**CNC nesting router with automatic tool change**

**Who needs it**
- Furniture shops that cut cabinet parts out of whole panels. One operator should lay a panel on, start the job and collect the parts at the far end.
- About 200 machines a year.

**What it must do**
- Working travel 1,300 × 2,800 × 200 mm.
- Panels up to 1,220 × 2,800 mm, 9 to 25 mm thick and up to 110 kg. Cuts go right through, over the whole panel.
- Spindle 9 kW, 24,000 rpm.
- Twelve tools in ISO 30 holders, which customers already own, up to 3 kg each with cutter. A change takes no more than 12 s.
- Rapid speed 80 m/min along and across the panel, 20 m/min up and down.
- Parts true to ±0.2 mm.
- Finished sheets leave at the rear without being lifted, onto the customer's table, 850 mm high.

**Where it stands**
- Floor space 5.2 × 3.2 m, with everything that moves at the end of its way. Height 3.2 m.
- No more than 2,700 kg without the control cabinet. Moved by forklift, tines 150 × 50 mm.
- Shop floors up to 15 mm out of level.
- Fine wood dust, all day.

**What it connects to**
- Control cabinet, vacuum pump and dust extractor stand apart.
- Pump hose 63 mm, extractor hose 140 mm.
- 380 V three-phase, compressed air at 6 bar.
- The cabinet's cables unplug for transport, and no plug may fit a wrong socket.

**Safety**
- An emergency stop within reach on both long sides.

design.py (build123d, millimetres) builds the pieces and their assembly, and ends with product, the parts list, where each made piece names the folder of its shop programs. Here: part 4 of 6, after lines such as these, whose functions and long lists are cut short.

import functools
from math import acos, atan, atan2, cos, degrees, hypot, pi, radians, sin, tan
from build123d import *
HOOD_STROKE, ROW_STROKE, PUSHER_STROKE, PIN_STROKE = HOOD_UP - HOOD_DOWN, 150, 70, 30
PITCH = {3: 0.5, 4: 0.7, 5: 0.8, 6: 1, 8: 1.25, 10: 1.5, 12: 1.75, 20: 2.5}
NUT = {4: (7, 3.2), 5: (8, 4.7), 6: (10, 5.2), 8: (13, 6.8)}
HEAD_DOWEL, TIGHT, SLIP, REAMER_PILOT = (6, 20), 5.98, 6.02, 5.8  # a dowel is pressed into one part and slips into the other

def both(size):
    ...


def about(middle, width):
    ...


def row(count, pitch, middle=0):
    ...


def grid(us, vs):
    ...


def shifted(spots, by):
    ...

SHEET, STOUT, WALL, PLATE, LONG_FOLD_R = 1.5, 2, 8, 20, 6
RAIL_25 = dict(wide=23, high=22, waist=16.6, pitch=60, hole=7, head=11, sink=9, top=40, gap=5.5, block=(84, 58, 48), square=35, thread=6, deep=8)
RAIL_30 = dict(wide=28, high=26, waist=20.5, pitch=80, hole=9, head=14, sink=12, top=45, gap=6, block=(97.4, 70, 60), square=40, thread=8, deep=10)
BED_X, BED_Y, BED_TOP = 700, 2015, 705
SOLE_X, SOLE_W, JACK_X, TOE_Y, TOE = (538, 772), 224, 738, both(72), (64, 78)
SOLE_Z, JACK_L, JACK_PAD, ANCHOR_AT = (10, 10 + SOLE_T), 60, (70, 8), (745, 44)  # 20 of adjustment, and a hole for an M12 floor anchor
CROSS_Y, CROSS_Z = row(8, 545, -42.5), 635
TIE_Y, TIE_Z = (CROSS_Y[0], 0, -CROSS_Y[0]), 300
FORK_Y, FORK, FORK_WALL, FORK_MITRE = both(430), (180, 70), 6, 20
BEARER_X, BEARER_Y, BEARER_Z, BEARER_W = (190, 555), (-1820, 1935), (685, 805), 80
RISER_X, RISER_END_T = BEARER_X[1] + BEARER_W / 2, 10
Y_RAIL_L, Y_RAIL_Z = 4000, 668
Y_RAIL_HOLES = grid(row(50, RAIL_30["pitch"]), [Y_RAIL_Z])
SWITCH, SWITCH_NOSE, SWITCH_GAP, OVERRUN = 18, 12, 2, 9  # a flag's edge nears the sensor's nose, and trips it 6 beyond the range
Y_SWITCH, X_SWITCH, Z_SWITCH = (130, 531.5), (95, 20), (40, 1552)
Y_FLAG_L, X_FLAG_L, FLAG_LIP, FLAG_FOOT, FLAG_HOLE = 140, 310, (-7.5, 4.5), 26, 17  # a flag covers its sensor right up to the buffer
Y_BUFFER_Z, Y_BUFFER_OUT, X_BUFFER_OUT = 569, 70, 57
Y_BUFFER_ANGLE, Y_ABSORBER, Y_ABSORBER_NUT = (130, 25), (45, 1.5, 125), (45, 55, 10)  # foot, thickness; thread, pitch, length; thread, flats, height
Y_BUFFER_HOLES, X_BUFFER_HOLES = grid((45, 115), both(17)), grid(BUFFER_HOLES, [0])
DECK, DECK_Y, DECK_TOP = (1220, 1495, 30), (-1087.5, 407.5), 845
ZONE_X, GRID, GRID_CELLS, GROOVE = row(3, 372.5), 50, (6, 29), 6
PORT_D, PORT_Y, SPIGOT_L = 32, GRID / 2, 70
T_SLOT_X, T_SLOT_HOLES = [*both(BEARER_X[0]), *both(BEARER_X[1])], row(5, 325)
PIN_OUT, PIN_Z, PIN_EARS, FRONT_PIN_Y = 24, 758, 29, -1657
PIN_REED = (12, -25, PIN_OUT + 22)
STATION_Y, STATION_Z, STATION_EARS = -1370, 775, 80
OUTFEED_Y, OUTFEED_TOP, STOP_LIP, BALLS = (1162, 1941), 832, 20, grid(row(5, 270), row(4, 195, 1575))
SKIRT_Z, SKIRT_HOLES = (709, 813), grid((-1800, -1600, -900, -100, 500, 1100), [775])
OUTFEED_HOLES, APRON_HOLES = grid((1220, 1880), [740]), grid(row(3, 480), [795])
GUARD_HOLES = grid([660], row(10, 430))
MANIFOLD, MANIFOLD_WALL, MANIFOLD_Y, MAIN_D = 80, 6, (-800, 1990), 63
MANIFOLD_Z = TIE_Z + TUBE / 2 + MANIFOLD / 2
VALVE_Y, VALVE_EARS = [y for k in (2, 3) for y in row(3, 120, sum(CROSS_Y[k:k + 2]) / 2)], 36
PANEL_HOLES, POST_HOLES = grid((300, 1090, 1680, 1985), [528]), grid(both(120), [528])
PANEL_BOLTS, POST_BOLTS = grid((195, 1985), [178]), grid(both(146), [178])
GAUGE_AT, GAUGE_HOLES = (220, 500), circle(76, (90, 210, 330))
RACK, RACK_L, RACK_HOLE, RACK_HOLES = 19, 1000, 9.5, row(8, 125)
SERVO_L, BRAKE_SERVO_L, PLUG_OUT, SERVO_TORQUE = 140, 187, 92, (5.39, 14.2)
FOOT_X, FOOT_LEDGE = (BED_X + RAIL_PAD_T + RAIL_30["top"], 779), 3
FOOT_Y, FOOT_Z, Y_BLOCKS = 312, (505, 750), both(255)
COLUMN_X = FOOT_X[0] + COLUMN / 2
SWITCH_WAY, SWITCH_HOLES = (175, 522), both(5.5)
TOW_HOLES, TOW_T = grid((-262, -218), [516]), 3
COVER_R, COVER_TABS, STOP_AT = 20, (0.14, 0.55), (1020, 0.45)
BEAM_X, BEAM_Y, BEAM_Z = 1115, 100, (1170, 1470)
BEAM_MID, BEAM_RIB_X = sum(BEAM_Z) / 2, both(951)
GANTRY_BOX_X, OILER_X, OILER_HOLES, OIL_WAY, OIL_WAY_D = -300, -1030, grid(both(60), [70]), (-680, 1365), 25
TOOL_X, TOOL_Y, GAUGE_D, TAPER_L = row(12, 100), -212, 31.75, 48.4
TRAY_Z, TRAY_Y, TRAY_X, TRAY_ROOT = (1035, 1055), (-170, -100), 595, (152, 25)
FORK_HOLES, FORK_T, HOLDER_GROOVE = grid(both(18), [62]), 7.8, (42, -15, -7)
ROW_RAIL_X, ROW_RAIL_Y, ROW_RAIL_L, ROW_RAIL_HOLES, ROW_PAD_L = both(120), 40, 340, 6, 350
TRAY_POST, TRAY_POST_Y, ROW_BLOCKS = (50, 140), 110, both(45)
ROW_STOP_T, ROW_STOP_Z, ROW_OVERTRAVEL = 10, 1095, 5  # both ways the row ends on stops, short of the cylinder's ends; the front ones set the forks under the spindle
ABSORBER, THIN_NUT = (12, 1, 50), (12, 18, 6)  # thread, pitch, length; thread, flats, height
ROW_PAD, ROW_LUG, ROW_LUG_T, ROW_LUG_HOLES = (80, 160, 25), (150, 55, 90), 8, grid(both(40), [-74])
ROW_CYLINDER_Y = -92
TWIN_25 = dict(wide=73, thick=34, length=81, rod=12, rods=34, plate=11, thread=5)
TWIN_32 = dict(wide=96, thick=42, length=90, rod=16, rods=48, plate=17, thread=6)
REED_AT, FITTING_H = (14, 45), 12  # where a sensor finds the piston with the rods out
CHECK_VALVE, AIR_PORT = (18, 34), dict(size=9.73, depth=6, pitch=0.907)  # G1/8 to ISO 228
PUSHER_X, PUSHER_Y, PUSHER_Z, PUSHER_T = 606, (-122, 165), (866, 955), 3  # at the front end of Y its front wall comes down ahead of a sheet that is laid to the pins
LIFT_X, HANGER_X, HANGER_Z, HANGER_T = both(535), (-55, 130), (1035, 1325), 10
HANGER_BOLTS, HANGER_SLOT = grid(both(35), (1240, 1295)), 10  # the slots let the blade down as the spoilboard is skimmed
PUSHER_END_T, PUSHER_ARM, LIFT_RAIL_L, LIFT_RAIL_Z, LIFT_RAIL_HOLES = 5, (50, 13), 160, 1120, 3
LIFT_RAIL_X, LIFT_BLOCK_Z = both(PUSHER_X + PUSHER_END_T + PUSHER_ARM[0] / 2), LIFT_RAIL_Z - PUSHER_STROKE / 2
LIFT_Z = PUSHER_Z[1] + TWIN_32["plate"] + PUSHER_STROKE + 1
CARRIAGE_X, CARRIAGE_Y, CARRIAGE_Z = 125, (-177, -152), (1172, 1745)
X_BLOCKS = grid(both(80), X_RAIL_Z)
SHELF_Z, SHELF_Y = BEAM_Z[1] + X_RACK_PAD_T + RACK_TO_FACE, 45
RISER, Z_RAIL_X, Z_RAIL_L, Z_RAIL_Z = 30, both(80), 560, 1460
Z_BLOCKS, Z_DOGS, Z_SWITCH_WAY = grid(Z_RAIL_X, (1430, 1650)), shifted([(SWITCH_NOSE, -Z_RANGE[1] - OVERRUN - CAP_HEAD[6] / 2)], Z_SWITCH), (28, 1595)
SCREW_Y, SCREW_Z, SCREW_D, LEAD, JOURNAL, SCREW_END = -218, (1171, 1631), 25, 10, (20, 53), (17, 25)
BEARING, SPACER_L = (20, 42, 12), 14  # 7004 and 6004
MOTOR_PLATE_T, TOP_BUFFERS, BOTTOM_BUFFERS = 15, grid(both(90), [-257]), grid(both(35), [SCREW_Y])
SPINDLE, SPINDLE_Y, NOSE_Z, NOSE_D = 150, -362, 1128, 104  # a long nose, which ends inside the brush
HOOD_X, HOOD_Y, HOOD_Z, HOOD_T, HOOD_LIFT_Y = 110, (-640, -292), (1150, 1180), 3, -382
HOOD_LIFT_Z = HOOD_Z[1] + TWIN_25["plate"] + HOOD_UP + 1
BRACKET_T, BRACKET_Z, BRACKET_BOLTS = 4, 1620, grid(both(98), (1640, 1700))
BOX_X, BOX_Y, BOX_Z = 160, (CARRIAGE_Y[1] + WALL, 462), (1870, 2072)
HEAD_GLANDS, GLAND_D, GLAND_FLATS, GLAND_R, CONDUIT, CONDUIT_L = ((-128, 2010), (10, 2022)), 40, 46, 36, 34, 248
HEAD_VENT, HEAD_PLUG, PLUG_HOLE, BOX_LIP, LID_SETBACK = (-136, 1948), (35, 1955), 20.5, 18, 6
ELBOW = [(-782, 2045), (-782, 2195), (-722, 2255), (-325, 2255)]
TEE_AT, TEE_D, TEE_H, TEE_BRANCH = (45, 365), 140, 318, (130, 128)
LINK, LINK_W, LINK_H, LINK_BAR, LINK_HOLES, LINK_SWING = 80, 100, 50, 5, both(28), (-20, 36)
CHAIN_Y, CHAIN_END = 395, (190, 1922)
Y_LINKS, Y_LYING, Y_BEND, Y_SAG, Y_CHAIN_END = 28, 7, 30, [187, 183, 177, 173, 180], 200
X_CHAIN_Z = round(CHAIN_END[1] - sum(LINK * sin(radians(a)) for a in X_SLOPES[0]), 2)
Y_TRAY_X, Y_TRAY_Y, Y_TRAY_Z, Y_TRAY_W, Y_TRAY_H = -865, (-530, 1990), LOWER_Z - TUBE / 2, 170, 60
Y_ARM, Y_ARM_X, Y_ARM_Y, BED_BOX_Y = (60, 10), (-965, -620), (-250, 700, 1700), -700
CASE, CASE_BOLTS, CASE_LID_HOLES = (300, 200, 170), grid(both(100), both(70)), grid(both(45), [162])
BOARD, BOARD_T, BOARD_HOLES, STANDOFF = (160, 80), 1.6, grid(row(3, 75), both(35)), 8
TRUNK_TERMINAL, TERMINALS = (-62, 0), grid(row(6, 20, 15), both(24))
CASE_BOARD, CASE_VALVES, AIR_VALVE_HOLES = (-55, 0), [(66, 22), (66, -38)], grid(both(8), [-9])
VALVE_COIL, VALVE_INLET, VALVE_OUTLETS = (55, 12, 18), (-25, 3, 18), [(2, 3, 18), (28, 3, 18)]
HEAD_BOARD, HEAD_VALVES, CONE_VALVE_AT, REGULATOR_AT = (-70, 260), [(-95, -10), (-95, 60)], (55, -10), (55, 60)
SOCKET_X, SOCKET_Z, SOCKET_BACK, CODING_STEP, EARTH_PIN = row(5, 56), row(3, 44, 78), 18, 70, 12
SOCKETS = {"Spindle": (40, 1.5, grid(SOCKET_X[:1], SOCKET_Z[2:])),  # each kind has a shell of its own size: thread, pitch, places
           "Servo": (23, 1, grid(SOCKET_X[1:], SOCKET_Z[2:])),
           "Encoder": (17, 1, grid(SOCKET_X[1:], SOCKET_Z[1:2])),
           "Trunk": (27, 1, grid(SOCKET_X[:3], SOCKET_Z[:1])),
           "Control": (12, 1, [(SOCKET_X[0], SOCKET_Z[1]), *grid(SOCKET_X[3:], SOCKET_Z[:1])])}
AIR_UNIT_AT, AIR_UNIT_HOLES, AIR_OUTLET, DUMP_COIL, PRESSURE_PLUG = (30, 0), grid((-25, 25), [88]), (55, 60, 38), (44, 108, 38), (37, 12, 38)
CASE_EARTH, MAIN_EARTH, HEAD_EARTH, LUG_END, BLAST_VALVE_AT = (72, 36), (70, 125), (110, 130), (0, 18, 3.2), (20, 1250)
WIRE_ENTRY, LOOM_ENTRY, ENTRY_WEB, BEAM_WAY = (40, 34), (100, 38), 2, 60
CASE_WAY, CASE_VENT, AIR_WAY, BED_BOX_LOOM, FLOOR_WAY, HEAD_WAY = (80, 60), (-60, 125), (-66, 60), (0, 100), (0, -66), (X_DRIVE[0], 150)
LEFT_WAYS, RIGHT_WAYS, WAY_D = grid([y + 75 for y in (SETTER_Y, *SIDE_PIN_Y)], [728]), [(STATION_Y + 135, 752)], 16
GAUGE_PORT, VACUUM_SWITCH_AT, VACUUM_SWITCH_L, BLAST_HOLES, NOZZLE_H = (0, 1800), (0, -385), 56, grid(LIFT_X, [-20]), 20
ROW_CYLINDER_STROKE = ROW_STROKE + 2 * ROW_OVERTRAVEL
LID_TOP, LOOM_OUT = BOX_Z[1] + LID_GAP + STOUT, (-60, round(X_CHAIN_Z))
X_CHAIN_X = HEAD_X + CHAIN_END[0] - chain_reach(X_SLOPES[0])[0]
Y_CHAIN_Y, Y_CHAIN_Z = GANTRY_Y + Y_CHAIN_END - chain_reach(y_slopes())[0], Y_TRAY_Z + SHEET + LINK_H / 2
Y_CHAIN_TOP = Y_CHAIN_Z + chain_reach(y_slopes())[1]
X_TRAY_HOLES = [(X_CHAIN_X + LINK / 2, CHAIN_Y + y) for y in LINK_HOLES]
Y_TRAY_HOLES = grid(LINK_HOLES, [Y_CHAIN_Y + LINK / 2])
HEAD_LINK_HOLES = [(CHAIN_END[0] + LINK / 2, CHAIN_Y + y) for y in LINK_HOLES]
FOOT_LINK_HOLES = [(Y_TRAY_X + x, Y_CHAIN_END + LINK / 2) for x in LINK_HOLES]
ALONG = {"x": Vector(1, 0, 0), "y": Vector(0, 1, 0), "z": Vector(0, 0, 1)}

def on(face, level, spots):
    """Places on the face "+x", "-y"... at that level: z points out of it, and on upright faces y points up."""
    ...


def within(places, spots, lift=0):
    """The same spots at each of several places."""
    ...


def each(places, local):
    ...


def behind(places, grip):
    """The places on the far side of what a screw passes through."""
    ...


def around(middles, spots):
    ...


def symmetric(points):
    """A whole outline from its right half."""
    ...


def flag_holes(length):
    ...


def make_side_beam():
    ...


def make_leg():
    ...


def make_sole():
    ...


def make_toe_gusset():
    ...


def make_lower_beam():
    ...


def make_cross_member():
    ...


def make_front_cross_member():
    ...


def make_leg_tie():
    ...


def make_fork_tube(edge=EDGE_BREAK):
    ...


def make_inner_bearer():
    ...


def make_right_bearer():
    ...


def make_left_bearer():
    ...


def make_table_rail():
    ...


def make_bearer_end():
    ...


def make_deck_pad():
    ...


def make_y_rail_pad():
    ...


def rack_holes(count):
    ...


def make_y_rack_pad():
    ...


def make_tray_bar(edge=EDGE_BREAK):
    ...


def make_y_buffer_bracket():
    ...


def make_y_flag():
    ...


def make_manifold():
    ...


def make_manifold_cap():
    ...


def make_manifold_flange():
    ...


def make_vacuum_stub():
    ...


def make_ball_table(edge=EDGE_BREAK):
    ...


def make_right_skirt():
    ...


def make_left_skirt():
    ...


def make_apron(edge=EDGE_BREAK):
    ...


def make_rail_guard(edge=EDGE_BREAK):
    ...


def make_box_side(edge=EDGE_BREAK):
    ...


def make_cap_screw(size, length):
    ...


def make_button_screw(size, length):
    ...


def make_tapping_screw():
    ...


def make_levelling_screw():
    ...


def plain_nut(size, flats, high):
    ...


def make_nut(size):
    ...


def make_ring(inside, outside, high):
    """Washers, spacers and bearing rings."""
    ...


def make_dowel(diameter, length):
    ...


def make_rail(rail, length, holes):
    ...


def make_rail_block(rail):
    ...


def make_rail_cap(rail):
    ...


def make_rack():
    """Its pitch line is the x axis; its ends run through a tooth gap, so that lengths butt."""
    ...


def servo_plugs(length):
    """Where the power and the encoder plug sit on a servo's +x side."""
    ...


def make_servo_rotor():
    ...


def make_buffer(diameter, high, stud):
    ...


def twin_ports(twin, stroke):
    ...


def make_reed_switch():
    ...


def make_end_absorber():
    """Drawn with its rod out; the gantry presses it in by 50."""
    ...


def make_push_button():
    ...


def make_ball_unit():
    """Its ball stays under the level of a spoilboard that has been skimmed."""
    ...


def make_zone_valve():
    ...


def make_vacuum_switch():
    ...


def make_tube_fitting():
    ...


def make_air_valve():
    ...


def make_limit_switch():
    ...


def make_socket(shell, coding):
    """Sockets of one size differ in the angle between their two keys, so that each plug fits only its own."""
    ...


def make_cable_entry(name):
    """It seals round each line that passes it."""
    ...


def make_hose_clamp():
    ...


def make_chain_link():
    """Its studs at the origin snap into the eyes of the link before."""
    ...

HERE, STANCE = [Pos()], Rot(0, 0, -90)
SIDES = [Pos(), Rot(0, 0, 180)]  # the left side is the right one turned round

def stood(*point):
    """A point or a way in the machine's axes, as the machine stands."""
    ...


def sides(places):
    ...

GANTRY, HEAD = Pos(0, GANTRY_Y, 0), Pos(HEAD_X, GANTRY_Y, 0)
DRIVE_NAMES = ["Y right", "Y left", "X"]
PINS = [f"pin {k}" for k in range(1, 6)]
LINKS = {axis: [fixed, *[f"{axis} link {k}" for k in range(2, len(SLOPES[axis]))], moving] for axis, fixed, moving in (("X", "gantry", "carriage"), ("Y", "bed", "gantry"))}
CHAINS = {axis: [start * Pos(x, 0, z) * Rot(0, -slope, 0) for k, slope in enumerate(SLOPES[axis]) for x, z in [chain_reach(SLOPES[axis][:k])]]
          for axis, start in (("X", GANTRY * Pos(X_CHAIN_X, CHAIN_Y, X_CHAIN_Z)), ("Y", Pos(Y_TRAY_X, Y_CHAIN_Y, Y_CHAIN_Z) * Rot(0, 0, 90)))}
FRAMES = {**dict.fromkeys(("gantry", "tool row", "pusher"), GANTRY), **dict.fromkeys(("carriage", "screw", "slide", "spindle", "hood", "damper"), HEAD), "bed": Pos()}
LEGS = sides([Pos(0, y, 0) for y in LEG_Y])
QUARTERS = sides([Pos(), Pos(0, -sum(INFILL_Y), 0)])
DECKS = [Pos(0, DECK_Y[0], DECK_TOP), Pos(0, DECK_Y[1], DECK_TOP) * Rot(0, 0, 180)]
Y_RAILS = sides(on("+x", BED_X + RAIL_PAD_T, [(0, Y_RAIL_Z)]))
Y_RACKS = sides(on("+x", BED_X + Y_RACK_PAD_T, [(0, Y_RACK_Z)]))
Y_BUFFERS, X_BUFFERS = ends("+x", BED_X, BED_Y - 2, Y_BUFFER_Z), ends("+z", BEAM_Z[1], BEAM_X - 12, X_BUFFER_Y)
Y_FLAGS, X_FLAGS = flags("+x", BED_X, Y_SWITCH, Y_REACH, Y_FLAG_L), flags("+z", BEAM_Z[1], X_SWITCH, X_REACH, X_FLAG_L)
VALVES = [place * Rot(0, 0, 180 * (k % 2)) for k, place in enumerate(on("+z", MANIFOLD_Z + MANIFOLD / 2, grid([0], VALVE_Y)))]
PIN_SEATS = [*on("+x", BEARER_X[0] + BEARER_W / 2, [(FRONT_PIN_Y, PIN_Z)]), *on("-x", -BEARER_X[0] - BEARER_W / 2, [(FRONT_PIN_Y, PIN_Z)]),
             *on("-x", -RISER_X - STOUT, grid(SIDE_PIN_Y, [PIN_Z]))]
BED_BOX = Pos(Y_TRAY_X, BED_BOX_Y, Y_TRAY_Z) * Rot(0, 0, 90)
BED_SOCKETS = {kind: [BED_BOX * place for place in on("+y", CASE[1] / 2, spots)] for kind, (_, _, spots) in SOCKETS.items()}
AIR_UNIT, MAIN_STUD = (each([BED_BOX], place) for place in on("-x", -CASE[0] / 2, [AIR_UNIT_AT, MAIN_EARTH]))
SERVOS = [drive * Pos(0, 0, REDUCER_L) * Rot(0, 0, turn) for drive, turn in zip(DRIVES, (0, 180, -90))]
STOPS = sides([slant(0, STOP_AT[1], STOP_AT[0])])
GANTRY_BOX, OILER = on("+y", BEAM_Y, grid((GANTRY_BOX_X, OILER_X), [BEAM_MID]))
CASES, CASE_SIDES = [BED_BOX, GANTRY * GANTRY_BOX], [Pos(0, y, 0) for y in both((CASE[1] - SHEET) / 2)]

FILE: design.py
ROW_CYLINDER = each(on("-z", BEAM_Z[0] - ROW_PAD[2], [(0, ROW_CYLINDER_Y)]), Rot(0, 0, 180))
ROW_SENSORS = within(ROW_CYLINDER, shifted(grid([0], (ROW_OVERTRAVEL, ROW_OVERTRAVEL + ROW_STROKE)), REED_AT), TWIN_25["thick"])
TRAY_POSTS, ROW_STOP_Y = on("+z", TRAY_Z[1], grid(ROW_RAIL_X, [TRAY_POST_Y])), ROW_RAIL_Y - ROW_PAD_L / 2
FORKS = on("+z", TRAY_Z[1], grid(TOOL_X, [TOOL_Y]))
PARKED = each(FORKS[:-1], Pos(0, 0, FORK_T - HOLDER_GROOVE[2]))
LIFTS = on("+y", BEAM_Y + HANGER_T, grid(LIFT_X, [LIFT_Z]))
LIFT_RAILS = each(on("+y", BEAM_Y + HANGER_T, grid(LIFT_RAIL_X, [LIFT_RAIL_Z])), Rot(0, 0, 90))
PUSHER_ARM_Y, NOZZLES = BEAM_Y + HANGER_T + RAIL_25["top"], on("+z", PUSHER_Z[1], BLAST_HOLES)
HANGER_SCREWS = on("+y", BEAM_Y + HANGER_T, around(grid(LIFT_X, [0]), HANGER_BOLTS))

Z_RAILS = each(on("-y", CARRIAGE_Y[0] - RISER, grid(Z_RAIL_X, [Z_RAIL_Z])), Rot(0, 0, 90))
Z_SERVO, COUPLING = Pos(0, SCREW_Y, CARRIAGE_Z[1] + MOTOR_PLATE_T), Pos(0, SCREW_Y, SCREW_Z[1] + JOURNAL[1] + 3) * Rot(0, 0, 180)
THRUST_BEARINGS, FOOT_BEARING = ([Pos(0, SCREW_Y, z) for z in levels] for levels in ((SCREW_Z[1], SCREW_Z[1] + BEARING[2]), [SCREW_Z[0] - BEARING[2]]))
HEAD_SWITCHES = [*each(on("-z", SHELF_Z, [X_SWITCH]), Rot(0, 0, -90)), *on("-y", CARRIAGE_Y[0], [Z_SWITCH])]
SPINDLE_AXIS = [Pos(0, SPINDLE_Y, 0)]
wrap_sides = lambda spots: on("+x", SPINDLE / 2 + SHEET, spots) + on("-x", -SPINDLE / 2 - SHEET, spots)
HOOD_LIFTS = wrap_sides([(HOOD_LIFT_Y, HOOD_LIFT_Z)])
LIFT_SENSORS, HOOD_SENSORS = ([lift * Pos(REED_AT[0], REED_AT[1] + up, twin["thick"]) for lift, up in zip(lifts, (stroke, 0))]  # one of a pair tells up, the other down
                              for lifts, twin, stroke in ((LIFTS, TWIN_32, PUSHER_STROKE), (HOOD_LIFTS, TWIN_25, HOOD_STROKE)))
ELBOWS = [Location(Plane((0, *a), (0, b[1] - a[1], a[0] - b[0]), (0, b[0] - a[0], b[1] - a[1]))) for a, b in zip(ELBOW, ELBOW[1:])]
TEE = Pos(*TEE_AT, LID_TOP)
HEAD_FLOOR = Pos(0, 0, BOX_Z[0])
GLANDS = on("-y", BOX_Y[0], HEAD_GLANDS[:1]) + on("+x", BOX_X, HEAD_GLANDS[1:])
BOXES = ["bed", "gantry", "carriage"]
BOARDS = [BED_BOX * Pos(*CASE_BOARD, STANDOFF), GANTRY * GANTRY_BOX * Pos(*CASE_BOARD, STANDOFF), HEAD * HEAD_FLOOR * Pos(*HEAD_BOARD, STANDOFF)]
VENTS = [*each(CASES, on("-x", -CASE[0] / 2, [CASE_VENT])[0]), HEAD * on("-y", BOX_Y[0], [HEAD_VENT])[0]]
AIR_VALVES = [*within(CASES, CASE_VALVES, STANDOFF), *within([HEAD * HEAD_FLOOR], HEAD_VALVES, STANDOFF)]
CONE_VALVE, REGULATOR = within([HEAD_FLOOR], [CONE_VALVE_AT, REGULATOR_AT], STANDOFF)
BLAST_VALVE = on("+y", BEAM_Y, [BLAST_VALVE_AT])
LOOM_WAYS = on("-z", BEAM_Z[0], grid(both(COLUMN_X), [0])) + on("+y", BEAM_Y, [LOOM_OUT])
EARTHS = [*each(CASES, on("-x", -CASE[0] / 2, [CASE_EARTH])[0]), HEAD * on("-z", BOX_Z[0], [HEAD_EARTH])[0]]
EARTH_SEATS = [behind([place], wall)[0] * Rot(0, 0, turn) for place, wall, turn in zip(EARTHS, (SHEET, SHEET, STOUT), (180, 180, 0))]
LUGS = each(EARTH_SEATS, Pos(0, 0, NUT[5][1]))
CHAIN_ENDS = ["bed", "gantry", "gantry", "carriage"]
CHAIN_SEATS = [([FRAMES[body] * place * Pos(0, 0, LINK_H / 2 + plate) for place in on(face, level, holes)], plate) for body, (face, level, holes, plate) in zip(CHAIN_ENDS, (
    ("-z", Y_CHAIN_Z, shifted(Y_TRAY_HOLES, (Y_TRAY_X, 0)), SHEET), ("+z", Y_CHAIN_TOP, FOOT_LINK_HOLES, TOW_T),
    ("-z", X_CHAIN_Z, X_TRAY_HOLES, STOUT), ("-z", CHAIN_END[1], HEAD_LINK_HOLES, BRACKET_T)))]


def rail_holes(rails, rail, count, depth):
    return within(rails, grid(row(count, rail["pitch"]), [0]), rail["high"] - depth)


# ======================================================================== The parts list

FITTED = []  # (role, copy, body, place, shape)
SOCKET_NAMES = {kind: [f"{kind} socket {letter}" for letter in "ABCD"[:len(places)]] for kind, places in BED_SOCKETS.items()}


def fit(role, part, body, places=HERE, piece=None):
    """Copies of a piece in one role. With one body the places are in its frame; a list of bodies shares places in the bed's frame evenly."""
    piece, made = piece or role, []
    before = sum(copy.rpartition("-")[0] == piece for _, copy, *_ in FITTED)
    for k, place in enumerate(places):
        owner, place = (body, FRAMES[body] * place) if isinstance(body, str) else (body[k * len(body) // len(places)], place)
        place = STANCE * place
        made.append(Part(part.wrapped.Moved(place.wrapped)))
        FITTED.append((role, f"{piece}-{before + k + 1}", owner, place, made[-1]))
    return made


def caps(role, size, length, body, places):
    return fit(role, make_cap_screw(size, length), body, places, f"Cap screw M{size}x{length}")


def buttons(role, size, length, body, places):
    return fit(role, make_button_screw(size, length), body, places, f"Button screw M{size}x{length}")


def tapping(role, body, places):
    return fit(role, make_tapping_screw(), body, places, "Tapping screw")


def nuts(role, size, body, places):
    return fit(role, make_nut(size), body, places, f"Nut M{size}")


def dowels(role, body, places):
    """Half of each stands out of its face."""
    return fit(role, make_dowel(*HEAD_DOWEL), body, each(places, Pos(0, 0, -HEAD_DOWEL[1] / 2)), "Head dowel")


def socket(kind, coding):
    return fit(SOCKET_NAMES[kind][coding], make_socket(SOCKETS[kind][0], coding), "bed", [BED_SOCKETS[kind][coding]])


def socket_nuts(kind):
    shell = SOCKETS[kind][0]
    return fit(f"{kind} socket nut", plain_nut(shell, shell + 5, 5), "bed", behind(BED_SOCKETS[kind], SHEET))


def cable_entry(name):
    return fit(name, make_cable_entry(name), [ENTRIES[name]["body"]], [ENTRIES[name]["place"]])


def fitted(role, share=(0, 1)):
    """The copies in a role, or the k-th of n equal shares of them."""
    found = [entry for entry in FITTED if entry[0] == role]
    return found[len(found) * share[0] // share[1]:len(found) * (share[0] + 1) // share[1]]


def copies(role, share=(0, 1)):
    return [entry[1] for entry in fitted(role, share)]


@functools.cache
def extent(copy):
    box = next(entry[4] for entry in FITTED if entry[1] == copy).bounding_box(optimal=False)
    return list(zip(box.min, box.max))


def meet(a, b):
    return all(p[0] < q[1] + 0.3 and q[0] < p[1] + 0.3 for p, q in zip(extent(a), extent(b)))


def joined(how, role, *others):
    """Joins each copy in a role to those of the other roles that it meets."""
    return [[a, b, how] for other in others for a in copies(other) for b in copies(role) if meet(a, b)]


def put(role, way="+z", travel=80, share=(0, 1), singly=False):
    """Steps that bring a role's copies in, each from a side of its own; those that lie apart and come the same way go together."""
    steps = []
    for _, copy, _, place, _ in fitted(role, share):
        along = (place * Pos(ALONG[way[1]])).position - place.position
        along = [round(c if way[0] == "+" else -c, 5) + 0 for c in along]
        step = next((s for s in steps if s["from"] == along and not any(meet(copy, other) for other in s["put"])), None)
        if step and not singly:
            step["put"].append(copy)
        else:
            steps.append({"put": [copy], "from": along, "travel": travel})
    return steps


def in_turn(*entries, share=(0, 1)):
    """Each entry is a role, (role, way, travel), or steps that are ready."""
    return [step for e in entries for step in (e if isinstance(e, list) else put(*((e,) if isinstance(e, str) else e), share=share))]


def unit(roles, way="+z", travel=80, share=None):
    """The parts of bought units go in together, the way that the first of them comes."""
    shares = [share] if share else [(k, len(copies(roles[0]))) for k in range(len(copies(roles[0])))]
    return [{**put(roles[0], way, travel, s)[0], "put": [copy for role in roles for copy in copies(role, s)]} for s in shares]


def group(name, steps, *moves):
    """Built aside, then brought in; the moves lead from its place outward."""
    return [{"group": name, "steps": steps}, {"put": ["@" + name], "path": [stood(move) for move in moves]}]


def threads(places, size, depth, male=False, pitch=None):
    return [{"male": male, "d": size, "pitch": pitch or PITCH[size], "from": list(p.position), "to": list((p * Pos(0, 0, -depth)).position)} for p in places]


# ======================================================================== Cables, air tubes and hoses

ROUTES, GAUGES = {}, {}  # by name: corners (body, point, bend radius) or stations (body, point, direction); (diameter, finish)


def lines(diameter, finish, *names):
    GAUGES.update(dict.fromkeys(names, (diameter, finish)))
    ROUTES.update({name: [] for name in names})
    return list(names)

def lanes(names, layers, gap=0):
    """Where each line lies in the section of a bundle."""
    ranks = [rank for k in range(layers) if (rank := names[k::layers])]
    packed = lambda sizes: [sum(sizes[:k]) + size / 2 - sum(sizes) / 2 for k, size in enumerate(sizes)]
    levels = packed([max(GAUGES[name][0] for name in rank) + gap for rank in ranks])
    return {name: (u, v) for rank, v in zip(ranks, levels) for name, u in zip(rank, packed([GAUGES[name][0] + gap for name in rank]))}


def lay(names, body, corners, place=None, side=(1, 0, 0), layers=2, radius=None, gap=0):
    """Leads lines on, side by side, through corners in a body's frame or at a place; side is the bundle's width at the first corner.
    With a radius, they bend about common centres, as in a conduit."""
    names, place = [names] if isinstance(names, str) else names, FRAMES[body] if place is None else place
    points = [(place * Pos(corner)).position for corner in corners]
    ways = [(b - a).normalized() for a, b in zip(points, points[1:])]
    across, free = (place * Pos(side)).position - place.position, 3.5 * max(GAUGES[name][0] for name in names)
    for name, (u, v) in lanes(names, layers, gap).items():
        offset = across * u + ways[0].cross(across) * v
        for point, before, after in zip(points, [ways[0], *ways], [*ways, ways[-1]]):
            mitre = offset.dot(after) / (1 + before.dot(after))
            inward = offset.dot(after) / max(before.cross(after).length, 1e-6)
            ROUTES[name].append((body, point + offset - before * mitre, radius - inward if radius else free))
            offset -= (before + after) * mitre


def lay_in_chain(names, axis):
    for name, lane in lanes(names, 2).items():
        ROUTES[name] += [(body, (place * Pos(LINK / 2, -lane[0], -lane[1])).position, place.x_axis.direction) for body, place in zip(LINKS[axis], CHAINS[axis])]


def rise(names, body, place, spot, high):
    """Lines that start upright from a terminal or a port."""
    lay(names, body, [spot, (*spot[:2], spot[2] + high)], place)


def land(names, body, place, spot, high):
    lay(names, body, [(*spot[:2], spot[2] + high), spot], place)


def pierce(names, entry, *levels):
    """Leads lines straight through their holes in a cable entry, from one level over its seat to the next."""
    for name in names:
        lay(name, ENTRIES[entry]["body"], [(*ENTRIES[entry]["holes"][name], z) for z in levels], ENTRIES[entry]["place"])


def cable(name):
    """A route with its corners rounded."""
    route, through = ROUTES[name], []
    legs = [b[1] - a[1] for a, b in zip(route, route[1:])]
    ways = [leg.normalized() for leg in legs]
    wish = [0, *[0 if isinstance(r, Vector) else r * tan(radians(a.get_angle(b)) / 2) for (_, _, r), a, b in zip(route[1:], ways, ways[1:])], 0]
    room = [1, *[min(1, leg.length / (a + b + 0.01)) for leg, a, b in zip(legs, wish, wish[1:])], 1]
    for k, ((body, point, given), before, after) in enumerate(zip(route, [ways[0], *ways], [*ways, ways[-1]])):
        reach = wish[k] * min(room[k:k + 2])
        for at, way in [(point, given)] if isinstance(given, Vector) else [(point - before * reach, before), (point + after * reach, after)]:
            if not through or (at - through[-1][1]).length > 1:
                through.append((body, at, way))
    return {"d": GAUGES[name][0], "finish": GAUGES[name][1], "through": [[body, stood(at), stood(way)] for body, at, way in through]}


FLEX, AIR_TUBE, NYLON_TUBE = "black rubber", "#2a6fd0 plastic", "#e8e2d0 plastic"
MOTOR_LINES = [lines(10, FLEX, f"{axis} power") + lines(6, FLEX, f"{axis} encoder") for axis in (*DRIVE_NAMES, "Z")]
SIGNALS, AIR_FEEDS = lines(11, FLEX, "bed signal", "gantry signal", "head signal"), lines(8, AIR_TUBE, "gantry air", "head air")
EARTH_LEADS = lines(5, "#7cb518 plastic", "bed earth", "gantry earth", "head earth")
TO_LUG = [(0, LUG_END[1] + 22, LUG_END[2]), LUG_END]
STOP_LOOP, STOP_LINK = lines(7, "#e8c21a plastic", "stop loop", "stop link")
TO_HEAD = [*lines(14, FLEX, "spindle power"), SIGNALS[2], *MOTOR_LINES[2], *MOTOR_LINES[3], AIR_FEEDS[1], EARTH_LEADS[2]]
TO_GANTRY_BOX = [SIGNALS[1], AIR_FEEDS[0], EARTH_LEADS[1]]
TRUNK = [*MOTOR_LINES[1], *MOTOR_LINES[0], *TO_HEAD, *TO_GANTRY_BOX, STOP_LOOP]
ZONE_LEADS, PIN_TUBES = lines(4, FLEX, *[f"zone {k + 1}" for k in range(len(VALVES))], "vacuum switch"), lines(4, AIR_TUBE, *PINS)
PIN_LEADS, AIR_UNIT_LEADS = lines(3, FLEX, *[f"{pin} is down" for pin in PINS]), lines(4, FLEX, "dump coil", "pressure switch")
OIL_LINES, SWITCH_LEADS = lines(4, NYLON_TUBE, "right oil", "left oil", "head oil"), lines(4, FLEX, *[f"{axis} switch" for axis in (*DRIVE_NAMES, "Z")])
TABLE_LEADS, OUTER_LEADS = lines(4, FLEX, "setter", "station"), lines(4, FLEX, "row is out", "row is in", "pusher is up", "pusher is down", "blast coil")
INNER_LEADS, ROW_AIR = SWITCH_LEADS[:2] + lines(4, FLEX, "oiler"), lines(6, FLEX, "row in", "row out")
LIFT_AIR = [lines(6, FLEX, f"{side} lift up", f"{side} lift down") for side in ("left", "right")]
BOARD_LEADS = [[*ZONE_LEADS, PIN_LEADS, *AIR_UNIT_LEADS], INNER_LEADS + OUTER_LEADS, SWITCH_LEADS[2:] + lines(7, FLEX, "spindle sensors") + lines(4, FLEX, "cone coil")]
UNDER_TABLE = ZONE_LEADS + TABLE_LEADS + PIN_TUBES + PIN_LEADS


def entry(body, place, names, layers, size=WIRE_ENTRY):
    return {"body": body, "place": place, "size": size, "wall": STOUT if body == "carriage" else SHEET, "holes": lanes(names, layers, ENTRY_WEB)}


ENTRIES = {
    "Table entry": entry("bed", BED_BOX * on("-z", 0, [FLOOR_WAY])[0], UNDER_TABLE, 4),
    "Air entry": entry("bed", BED_BOX * on("-x", -CASE[0] / 2, [AIR_WAY])[0], [AIR_UNIT_LEADS[1], *lines(8, AIR_TUBE, "main air"), AIR_UNIT_LEADS[0]], 3),
    "Loom entry": entry("bed", BED_BOX * on("+x", CASE[0] / 2, [BED_BOX_LOOM])[0] * Rot(0, 0, 180), TRUNK, 2, LOOM_ENTRY),
    "Beam entry": entry("gantry", CASES[1] * Pos(*FLOOR_WAY, SHEET), TO_GANTRY_BOX + INNER_LEADS, 2),
    "Cylinder entry": entry("gantry", CASES[1] * on("-y", -CASE[1] / 2, [CASE_WAY])[0], [*ROW_AIR, *LIFT_AIR[0], *lines(8, FLEX, "blast feed"), *LIFT_AIR[1], *OUTER_LEADS], 3),
    "Carriage entry": entry("carriage", HEAD * on("-z", BOX_Z[0], [HEAD_WAY])[0], [*MOTOR_LINES[2], *SWITCH_LEADS[2:], OIL_LINES[2]], 2),
    "Chain entry": entry("carriage", HEAD * on("-x", BOX_X - STOUT, [(CHAIN_Y, CHAIN_END[1])])[0], [*TO_HEAD, OIL_LINES[2]], 2, LOOM_ENTRY)}


def plug_in(pair, body, servo, reaches):
    for name, (_, along), reach in zip(pair, servo_plugs(BRAKE_SERVO_L if pair is MOTOR_LINES[3] else SERVO_L), reaches):
        lay(name, body, [(reach, 0, along), (PLUG_OUT, 0, along)], servo)


def wire_boxes():
    """Leads start at the boards' terminals, and air goes from valve to valve."""
    for k, (body, board) in enumerate(zip(BOXES, BOARDS)):
        coils, valves, jumper = lines(4, FLEX, f"{body} coil 1", f"{body} coil 2"), AIR_VALVES[2 * k:2 * k + 2], lines(6, AIR_TUBE, f"{body} jumper")
        for name, terminal in zip(BOARD_LEADS[k] + coils, sorted(TERMINALS, key=lambda spot: spot[0] - spot[1])):
            rise(name, body, board, (*terminal, BOARD_T + 9), 33)
        for coil, valve, step in zip(coils, valves, (rise, land)):
            land(coil, body, valve, VALVE_COIL, 34)
            step(jumper, body, valve * Pos(11, 0), VALVE_INLET, 26)


def wire_bed():
    """Out under the bed box, up between the cross members, and through the outer bearers."""
    y, x, level = BED_BOX_Y, 450, 550
    rise(PIN_TUBES[:2], "bed", AIR_VALVES[0], VALVE_OUTLETS[0], 28)
    rise(PIN_TUBES[2:], "bed", AIR_VALVES[1], VALVE_OUTLETS[0], 28)
    hole = ENTRIES["Table entry"]["place"].position
    for name, place in zip(TABLE_LEADS, BED_SOCKETS["Control"][1:]):
        rise(name, "bed", place, (0, 0, -SOCKET_BACK), -20)
    lay(UNDER_TABLE, "bed", [(hole.X, y, hole.Z + 54), (hole.X, y, 70), (-x, y, 70), (-x, y, level)], side=(0, 1, 0), layers=4, gap=ENTRY_WEB)
    for name, at in zip(ZONE_LEADS, VALVE_Y):
        lay(name, "bed", [(-120, at, 525), (-21, at, 525)])
    land("vacuum switch", "bed", Pos(), (*VACUUM_SWITCH_AT, MANIFOLD_Z + MANIFOLD / 2 + VACUUM_SWITCH_L), 70)
    for tube, lead, seat in zip(PIN_TUBES[:2], PIN_LEADS, PIN_SEATS):
        pin = (seat * Pos(0, -30, PIN_OUT)).position
        lay([tube, lead], "bed", [(pin.X, y, level), (pin.X, y, pin.Z), (pin.X, pin.Y + 120, pin.Z)], layers=1)
        lay(tube, "bed", [(pin.X, pin.Y + 60, pin.Z), (pin.X, pin.Y + 22, pin.Z)])
    for k, (names, (at, z)) in enumerate(zip([["setter"], *zip(PIN_TUBES[2:], PIN_LEADS[2:])], LEFT_WAYS)):
        out = -RISER_X - STOUT - PIN_OUT
        lay(names, "bed", [(8 * k - x, y, z), (8 * k - x, at, z), (-RISER_X - STOUT, at, z)], side=(0, 0, 1), layers=1)
        lay(names[0], "bed", [(out, at, z), (out, at - 53.5, z + 20)])
        for lead in names[1:]:
            lay(lead, "bed", [(out - 43, at, z + 2), (out - 43, at - 30, z + 2)])
    for lead, seat in zip(PIN_LEADS, PIN_SEATS):
        land(lead, "bed", seat * Pos(PIN_REED), (0, 0, 1), 20)
    at, z = RIGHT_WAYS[0]
    lay("station", "bed", [(x, y - 10, level), (x, y - 10, z), (x, at, z), (RISER_X + 30, at, z), (RISER_X + 30, STATION_Y + STATION_EARS - 8, z + 12)])
    lay(lines(6, AIR_TUBE, "gauge"), "bed", [(GAUGE_AT[0], BED_Y + SHEET - 42, GAUGE_AT[1]), (GAUGE_AT[0], GAUGE_PORT[1], GAUGE_AT[1]),
                                             (*GAUGE_PORT, GAUGE_AT[1]), (*GAUGE_PORT, MANIFOLD_Z + MANIFOLD / 2 + 4)])
    for k, (valve, (zone, deck)) in enumerate(zip(VALVES, ((1, 0), (0, 0), (2, 0), (0, 1), (2, 1), (1, 1)))):
        mouth, turn = ((valve * Pos(reach, 0, 36)).position for reach in (66, abs(ZONE_X[zone]) or 280))
        at = (DECKS[deck] * Pos(0, PORT_Y)).position.Y
        across = [] if ZONE_X[zone] else [(turn.X, at, turn.Z)]
        lay(lines(PORT_D, "#b9c4c0 plastic", f"vacuum {k + 1}"), "bed", [mouth, turn, *across, (ZONE_X[zone], at, turn.Z), (ZONE_X[zone], at, DECK_TOP - GROOVE - 2 - SPIGOT_L)])


def wire_trunk():
    """From the sockets and the air unit through the Y chain, up the left column and along the beam."""
    power, encoders = zip(*MOTOR_LINES)
    for kind, names in (("Spindle", ["spindle power"]), ("Servo", power), ("Encoder", encoders), ("Trunk", SIGNALS), ("Control", [STOP_LOOP])):
        for name, place in zip(names, BED_SOCKETS[kind]):
            lane = ENTRIES["Loom entry"]["holes"].get(name, (0, 0))
            lay(name, "bed", [(0, 0, -SOCKET_BACK), (0, 0, -CASE[1] / 2 - lane[0])], place)
    land(SIGNALS[0], "bed", BOARDS[0], (*TRUNK_TERMINAL, BOARD_T), 2)
    for name in EARTH_LEADS:
        lay(name, "bed", TO_LUG[::-1], LUGS[0])
    land("bed earth", "bed", BED_SOCKETS["Spindle"][0], (EARTH_PIN, 0, -SOCKET_BACK), -37)
    (x, y, z), turn = AIR_OUTLET, AIR_UNIT_AT[0] - AIR_WAY[0]
    lay("main air", "bed", [(x, y, z), (turn, y, z)], AIR_UNIT[0])
    for name, (x, y, z), reach in zip(AIR_UNIT_LEADS, (DUMP_COIL, PRESSURE_PLUG), (30, -30)):
        pierce([name], "Air entry", -25, 55)
        lay(name, "bed", [(turn, y + reach, 55), (x, y + reach, z), (x, y, z)], AIR_UNIT[0])
    pierce(["main air"], "Air entry", -5, -70)
    land("main air", "bed", AIR_VALVES[1] * Pos(0, -10), VALVE_INLET, 40)
    for name, valve in zip(AIR_FEEDS, AIR_VALVES):
        rise(name, "bed", valve, VALVE_INLET, 70)
    x, z = Y_TRAY_X, Y_TRAY_Z + BED_BOX_LOOM[1]
    lay(TRUNK, "bed", [(x, BED_BOX_Y + CASE[0] / 2 - 16, z), (x, -490, z), (x, -320, Y_CHAIN_Z), (x, Y_CHAIN_Y - 2 * LINK, Y_CHAIN_Z)], gap=ENTRY_WEB)
    lay_in_chain(TRUNK, "Y")
    lay(TRUNK, "gantry", [(x, Y_CHAIN_END - 10, Y_CHAIN_TOP), (x, 115, Y_CHAIN_TOP), (x, 115, FOOT_Z[0] + 35)])
    lay(TRUNK[2:-1], "gantry", [(-COLUMN_X, 115, 620), (-COLUMN_X, 115, 650), (-COLUMN_X, 0, 735), (-COLUMN_X, 0, BEAM_MID), (-480, 0, BEAM_MID)], layers=3)
    lay(MOTOR_LINES[0], "gantry", [(-300, -15, 1280), (COLUMN_X, -15, 1280), (COLUMN_X, -15, 690), (COLUMN_X + 20, 150, 680)], side=(0, 0, 1), layers=1)
    for pair, servo in zip(MOTOR_LINES[:2], SERVOS):
        plug_in(pair, "gantry", servo, (160, 185))
    lay(STOP_LOOP, "gantry", [(-820, 115, 690), (-STOP_AT[0], -80, 690)])
    land(STOP_LOOP, "gantry", GANTRY * STOPS[1], (-9, 0, -47), -50)
    pierce(TO_GANTRY_BOX, "Beam entry", -70, 85)
    land(SIGNALS[1], "gantry", BOARDS[1], (*TRUNK_TERMINAL, BOARD_T), 76)
    land(AIR_FEEDS[0], "gantry", AIR_VALVES[2], VALVE_INLET, 60)
    lay(EARTH_LEADS[1], "gantry", TO_LUG, LUGS[1])


def wire_gantry():
    """Switches and oil down both columns, and the link from one stop button to the other; air to the tool row and the pusher."""
    (x, z), low, feed = OIL_WAY, 1240, 1190
    pierce(INNER_LEADS, "Beam entry", 50, -45)
    to_oiler = [(x, 50, z), (x, BEAM_Y + 60, z), (OILER_X + 45, BEAM_Y + 60, z)]
    lay("oiler", "gantry", to_oiler, GANTRY * Pos(0, 0, 4))
    lay(OIL_LINES, "gantry", [*to_oiler[::-1], (x, 50, low)], GANTRY * Pos(0, 0, -1), (0, 1, 0), 1)
    for side, button, switch, oil in zip(SIDES, STOPS, SWITCH_LEADS, OIL_LINES):
        foot, (y, z), inside = GANTRY * side, SWITCH_WAY, FOOT_X[0] - 9
        lay([switch, STOP_LINK, oil], "gantry", [(760, 26, low), (COLUMN_X, 26, low), (COLUMN_X, 26, 700)], foot, (0, 0, 1), 1)
        land(STOP_LINK, "gantry", GANTRY * button, (9, 0, -47), -50)
        ROUTES[STOP_LINK].reverse()
        lay([switch, oil], "gantry", [(815, y, 660), (815, y, z), (inside, y, z)], foot, layers=1)
        lay(switch, "gantry", [(inside, Y_SWITCH[0] + SWITCH, z), (inside, Y_SWITCH[0] + SWITCH / 2, z)], foot)
        lay(oil, "gantry", [(inside, y, Y_RAIL_Z), (inside, Y_BLOCKS[1] - RAIL_30["block"][0] / 2, Y_RAIL_Z)], foot)
    blast = lines(10, FLEX, "left blast", "right blast")
    for k, outlet in enumerate(VALVE_OUTLETS):
        rise(ROW_AIR[k], "gantry", AIR_VALVES[2], outlet, 36)
        rise([LIFT_AIR[0][k], LIFT_AIR[1][k]], "gantry", AIR_VALVES[3], outlet, 36)
    rise("blast feed", "gantry", AIR_VALVES[3] * Pos(0, -10), VALVE_INLET, 40)
    pierce(ENTRIES["Cylinder entry"]["holes"], "Cylinder entry", -16, 34)
    lay(["blast feed", "blast coil"], "gantry", [(-300, 180, feed), (-130, 180, feed)], side=(0, 1, 0), layers=1)
    land("blast feed", "gantry", GANTRY * BLAST_VALVE[0], VALVE_INLET, 55)
    land("blast coil", "gantry", GANTRY * BLAST_VALVE[0], VALVE_COIL, 40)
    rise(blast, "gantry", GANTRY * BLAST_VALVE[0], VALVE_OUTLETS[0], 40)
    lay(ROW_AIR + OUTER_LEADS[:2], "gantry", [(-300, 160, feed), (-60, 160, feed), (-60, 160, 1072)], side=(0, 1, 0), layers=1)
    for name, sensor in zip(OUTER_LEADS, ROW_SENSORS):
        land(name, "gantry", GANTRY * sensor, (0, 0, 1), 32)
    for name, port in zip(ROW_AIR, twin_ports(TWIN_25, ROW_CYLINDER_STROKE)):
        land(name, "gantry", GANTRY * ROW_CYLINDER[0], (*port, TWIN_25["thick"] + FITTING_H), 27)
    for pair, lead, sensor, tube, lift, (x, y) in zip(LIFT_AIR, OUTER_LEADS[2:], LIFT_SENSORS, blast, LIFTS, BLAST_HOLES):
        lay([*pair, lead], "gantry", [(0.8 * x, 185, feed), (0.87 * x, 205, feed)], side=(0, 0, 1), layers=1)
        land(lead, "gantry", GANTRY * sensor, (0, 0, 1), 40)
        for name, port, high in zip(pair, twin_ports(TWIN_32, PUSHER_STROKE), (CHECK_VALVE[1], FITTING_H)):
            land(name, "gantry", GANTRY * lift, (*port, TWIN_32["thick"] + high), 45)
        lay(tube, "gantry", [(0.15 * x, 150, feed), (0.85 * x, 135, feed), (0.85 * x, 85, 1115), (x, 80, 1045)])
        land(tube, "pusher", GANTRY, (x, y, PUSHER_Z[1] + 4), 42)


def wire_head():
    """Out of the beam and through the X chain into the head box, then to the motors, the switches and the spindle."""
    bundle, (x, z) = [*TO_HEAD, OIL_LINES[2]], (LOOM_OUT[0], X_CHAIN_Z)
    lay(bundle, "gantry", [(x - 180, 0, z), (x, 0, z), (x, 150, z)], side=(0, 0, -1))
    lay(bundle, "gantry", [(x, 290, z), (x, CHAIN_Y, z), (X_CHAIN_X - LINK, CHAIN_Y, z)])
    lay_in_chain(bundle, "X")
    lay(bundle, "carriage", [(BOX_X + 15, CHAIN_Y, CHAIN_END[1]), (50, CHAIN_Y, CHAIN_END[1]), (50, 270, 1950)], side=(0, -1, 0), gap=ENTRY_WEB)
    land(SIGNALS[2], "carriage", BOARDS[2], (*TRUNK_TERMINAL, BOARD_T), 70)
    land(AIR_FEEDS[1], "carriage", AIR_VALVES[5], VALVE_INLET, 60)
    lay(EARTH_LEADS[2], "carriage", TO_LUG, LUGS[2])
    pierce(ENTRIES["Carriage entry"]["holes"], "Carriage entry", -67, 28)
    plug_in(MOTOR_LINES[2], "carriage", SERVOS[2], (175, 160))
    lay([*SWITCH_LEADS[2:], OIL_LINES[2]], "carriage", [(100, 60, 1842), (100, -110, 1842), (100, -110, 1605)], layers=1)
    (x, y), z = X_SWITCH, SHELF_Z - 9
    lay("X switch", "carriage", [(132, -110, 1560), (132, -110, z), (x, -50, z), (x, y - SWITCH, z)])
    (x, z), y = Z_SWITCH_WAY, CARRIAGE_Y[0] - 9
    lay("Z switch", "carriage", [(x, -110, z), (x, y, z), (x, y, Z_SWITCH[1] + SWITCH / 2)])
    (x, z), y = X_BLOCKS[-1], CARRIAGE_Y[1] + 9
    lay("head oil", "carriage", [(140, y, 1560), (140, y, z), (x + RAIL_25["block"][0] / 2, y, z)])
    out, beyond = GLAND_R + 6, -2 * GLAND_R - CONDUIT_L
    lay(MOTOR_LINES[3], "carriage", [(0, 0, -80), (0, 0, out), (beyond, 0, out), (beyond, -2 * GLAND_R - 15, out)], HEAD * GLANDS[1], (0, 1, 0), 1, GLAND_R)
    plug_in(MOTOR_LINES[3], "carriage", HEAD * Z_SERVO, (185, 150))

    release, cone, (seal, up, down) = *lines(8, FLEX, "release"), *lines(6, FLEX, "cone blast"), lines(4, FLEX, "seal air", "hood up", "hood down")
    for name, valve, outlet in ((release, AIR_VALVES[4], 0), (up, AIR_VALVES[5], 0), (down, AIR_VALVES[5], 1), (cone, HEAD * CONE_VALVE, 0), (seal, HEAD * REGULATOR, 1)):
        rise(name, "carriage", valve, VALVE_OUTLETS[outlet], 100)
    for name, source, user in zip(lines(6, AIR_TUBE, "cone feed", "seal feed"), AIR_VALVES[4:], (CONE_VALVE, REGULATOR)):
        rise(name, "carriage", source * Pos(0, -10), VALVE_INLET, 45)
        land(name, "carriage", HEAD * user, VALVE_INLET, 45)
    land("cone coil", "carriage", HEAD * CONE_VALVE, VALVE_COIL, 75)
    (x, z), y = HEAD_GLANDS[0], SPINDLE_Y - SPINDLE / 2 - 38
    inside = [seal, "spindle power", release, up, "spindle sensors", cone, down]
    for names, start in ((inside, 50), (lines(CONDUIT, FLEX, "spindle conduit"), -20)):  # a free loop, for the Z stroke
        loop = [(x, BOX_Y[0] + start, z), (x, -290, z), (-70, -690, 2120), (0, y, 1830), (0, y, 1545)]
        lay(names, "carriage", loop, layers=3, radius=3.05 * CONDUIT)
        for name in names:
            ROUTES[name][-2:] = [("slide", *corner[1:]) for corner in ROUTES[name][-2:]]
    for side, lift, sensor in zip((1, -1), HOOD_LIFTS, HOOD_SENSORS):
        pair, lead = lines(4, NYLON_TUBE, f"hood up {side}", f"hood down {side}"), lines(3, FLEX, f"hood sensor {side}")
        lay(pair + lead, "slide", [(38 * side, y - 7, 1525), (38 * side, y - 7, 1560), (145 * side, y + 30, 1560)], side=(0, 1, 0), layers=1)
        land(lead, "slide", HEAD * sensor, (0, 0, 1), 20)
        for name, port in zip(pair, twin_ports(TWIN_25, HOOD_STROKE)):
            land(name, "slide", HEAD * lift, (*port, TWIN_25["thick"] + FITTING_H), 22)


def harness():
    for wire in (wire_boxes, wire_bed, wire_trunk, wire_gantry, wire_head):
        wire()
    return [cable(name) for name in ROUTES]


if __name__ == "__main__":
    block_25, cap_25, rack, rotor, switch = make_rail_block(RAIL_25), make_rail_cap(RAIL_25), make_rack(), make_servo_rotor(), make_limit_switch()
    large_buffer, link, clamp, button = make_buffer(32, 26, 8), make_chain_link(), make_hose_clamp(), make_push_button()
    reed, air_valve, thin_nut, box_side = make_reed_switch(), make_air_valve(), plain_nut(*THIN_NUT), make_box_side()
    inner_ring, outer_ring, standoff = make_ring(BEARING[0], 27, BEARING[2]), make_ring(27.2, *BEARING[1:]), make_ring(3, 4.2, STANDOFF)
    panel_screws, panel_bolts = symmetric(PANEL_HOLES) + POST_HOLES, symmetric(PANEL_BOLTS) + POST_BOLTS
    assembly = Compound(children=[
        *fit("Sole", make_sole(), "bed", LEGS),  # Sole
        *fit("Leg", make_leg(), "bed", LEGS),  # Leg
        *fit("Toe gusset", make_toe_gusset(), "bed", within(LEGS, grid([BED_X], TOE_Y), SOLE_Z[1])),  # Toe gusset
        *fit("Levelling screw", make_levelling_screw(), "bed", within(LEGS, [(JACK_X, 0)])),  # Levelling screw
        *fit("Levelling nut", plain_nut(20, 30, 10), "bed", within(LEGS, [(JACK_X, 0)], SOLE_Z[1])),  # Levelling nut
        *fit("Lower beam", make_lower_beam(), "bed", QUARTERS),  # Lower beam
        *fit("Leg tie", make_leg_tie(), "bed", [Pos(0, y, TIE_Z) for y in TIE_Y]),  # Leg tie
        *fit("Fork tube", make_fork_tube(), "bed", [Pos(0, y, Y_TRAY_Z - FORK[1] / 2) for y in FORK_Y]),  # Fork tube
        *fit("Side beam", make_side_beam(), "bed", SIDES),  # Side beam
        *fit("Front cross member", make_front_cross_member(), "bed", [Pos(0, CROSS_Y[0], CROSS_Z)]),  # Front cross member
        *fit("Cross member", make_cross_member(), "bed", [Pos(0, y, CROSS_Z) for y in CROSS_Y[1:]]),  # Cross member
        *fit("Inner bearer", make_inner_bearer(), "bed", [Pos(x, 0, 0) for x in both(BEARER_X[0])]),  # Inner bearer
        *fit("Right bearer", make_right_bearer(), "bed", [Pos(BEARER_X[1], 0, 0)]),  # Right bearer
        *fit("Left bearer", make_left_bearer(), "bed", [Pos(-BEARER_X[1], 0, 0)]),  # Left bearer
        *fit("Bearer end", make_bearer_end(), "bed", [Pos(0, y + s, 0) for y, s in zip(BEARER_Y, both(RISER_END_T / 2))]),  # Bearer end
        *fit("Deck pad", make_deck_pad(), "bed", each(on("+z", BEARER_Z[1], grid(T_SLOT_X, DECK_Y)), Rot(0, 0, 90))),  # Deck pad
        *fit("Table rail", make_table_rail(), "bed", on("+z", BEARER_Z[1], grid(both(BEARER_X[0]), [0]))),  # Table rail
        *fit("Y rail pad", make_y_rail_pad(), "bed", Y_RAILS),  # Y rail pad
        *fit("Y rack pad", make_y_rack_pad(), "bed", Y_RACKS),  # Y rack pad
        *fit("Tray bar", make_tray_bar(), "bed", [Pos(sum(Y_ARM_X) / 2, y, Y_TRAY_Z - Y_ARM[1]) for y in (*about(BED_BOX_Y, 2 * CASE_BOLTS[-1][0]), *Y_ARM_Y)]),  # Tray bar
        *fit("Manifold", make_manifold(), "bed", [Pos(0, 0, MANIFOLD_Z)]),  # Manifold
        *fit("Manifold cap", make_manifold_cap(), "bed", [Pos(0, MANIFOLD_Y[0] - MANIFOLD_WALL / 2, MANIFOLD_Z)]),  # Manifold cap
        *fit("Manifold flange", make_manifold_flange(), "bed", [Pos(0, MANIFOLD_Y[1] + MANIFOLD_WALL / 2, MANIFOLD_Z)]),  # Manifold flange
        *fit("Vacuum stub", make_vacuum_stub(), "bed", [Pos(0, MANIFOLD_Y[1] + MANIFOLD_WALL, MANIFOLD_Z)]),  # Vacuum stub

        *fit("Y rail", make_rail(RAIL_30, Y_RAIL_L, len(Y_RAIL_HOLES)), "bed", Y_RAILS),  # Y rail
        *caps("Y rail screws", 8, 25, "bed", rail_holes(Y_RAILS, RAIL_30, len(Y_RAIL_HOLES), RAIL_30["sink"])),  # Cap screw M8x25
        *fit("Rail cap 30", make_rail_cap(RAIL_30), "bed", rail_holes(Y_RAILS, RAIL_30, len(Y_RAIL_HOLES), 0)),  # Rail cap 30
        *fit("Y racks", rack, "bed", within(Y_RACKS, grid(row(4, RACK_L), [0])), "Rack"),  # Rack
        *caps("Y rack screws", 6, 20, "bed", within(Y_RACKS, rack_holes(4), RACK - 7)),  # Cap screw M6x20
        *fit("Y buffer bracket", make_y_buffer_bracket(), "bed", sides(Y_BUFFERS)),  # Y buffer bracket
        *caps("Y buffer screws", 8, 35, "bed", within(sides(Y_BUFFERS), Y_BUFFER_HOLES, Y_BUFFER_ANGLE[1])),  # Cap screw M8x35
        *fit("End absorber", make_end_absorber(), "bed", each(sides(Y_BUFFERS), on("+x", Y_BUFFER_ANGLE[1] + 2, [(0, Y_BUFFER_OUT)])[0])),  # End absorber
        *fit("End absorber nut", plain_nut(*Y_ABSORBER_NUT), "bed", each(sides(Y_BUFFERS), on("-x", 0, [(0, Y_BUFFER_OUT)])[0] * Rot(0, 0, 30))),  # End absorber nut
        *fit("Y flag", make_y_flag(), "bed", sides(Y_FLAGS)),  # Y flag
        *buttons("Y flag screws", 5, 10, "bed", within(sides(Y_FLAGS), flag_holes(Y_FLAG_L), STOUT)),  # Button screw M5x10
        *fit("Rail guard", make_rail_guard(), "bed", SIDES),  # Rail guard
        *buttons("guard screws", 5, 10, "bed", sides(on("+z", BED_TOP + STOUT, GUARD_HOLES))),  # Button screw M5x10

        *fit("Zone valve", make_zone_valve(), "bed", VALVES),  # Zone valve
        *caps("zone valve screws", 6, 16, "bed", within(VALVES, grid([0], both(VALVE_EARS)), 8)),  # Cap screw M6x16
        *fit("Tube fitting", make_tube_fitting(), "bed", on("+z", MANIFOLD_Z + MANIFOLD / 2, [GAUGE_PORT])),  # Tube fitting
        *fit("Vacuum switch", make_vacuum_switch(), "bed", on("+z", MANIFOLD_Z + MANIFOLD / 2, [VACUUM_SWITCH_AT])),  # Vacuum switch
        *fit("Right skirt", make_right_skirt(), "bed", [Pos(RISER_X + STOUT / 2, 0, 0)]),  # Right skirt
        *fit("Left skirt", make_left_skirt(), "bed", [Pos(-RISER_X - STOUT / 2, 0, 0)]),  # Left skirt
        *fit("Cable bush", make_ring(WAY_D - 6, WAY_D + 0.4, BEARER_W + STOUT), "bed", on("+x", RISER_X - BEARER_W, RIGHT_WAYS) + on("-x", BEARER_W - RISER_X, LEFT_WAYS)),  # Cable bush
        *fit("Ball table", make_ball_table(), "bed"),  # Ball table
        *fit("Apron", make_apron(), "bed"),  # Apron
        *buttons("skirt screws", 5, 10, "bed", on("+x", RISER_X + STOUT, SKIRT_HOLES + OUTFEED_HOLES) + on("-x", -RISER_X - STOUT, SKIRT_HOLES + OUTFEED_HOLES)),  # Button screw M5x10
        *buttons("apron screws", 5, 10, "bed", on("-y", BEARER_Y[0] - RISER_END_T - STOUT, APRON_HOLES)),  # Button screw M5x10
        *fit("Ball unit", make_ball_unit(), "bed", on("+z", OUTFEED_TOP, BALLS)),  # Ball unit
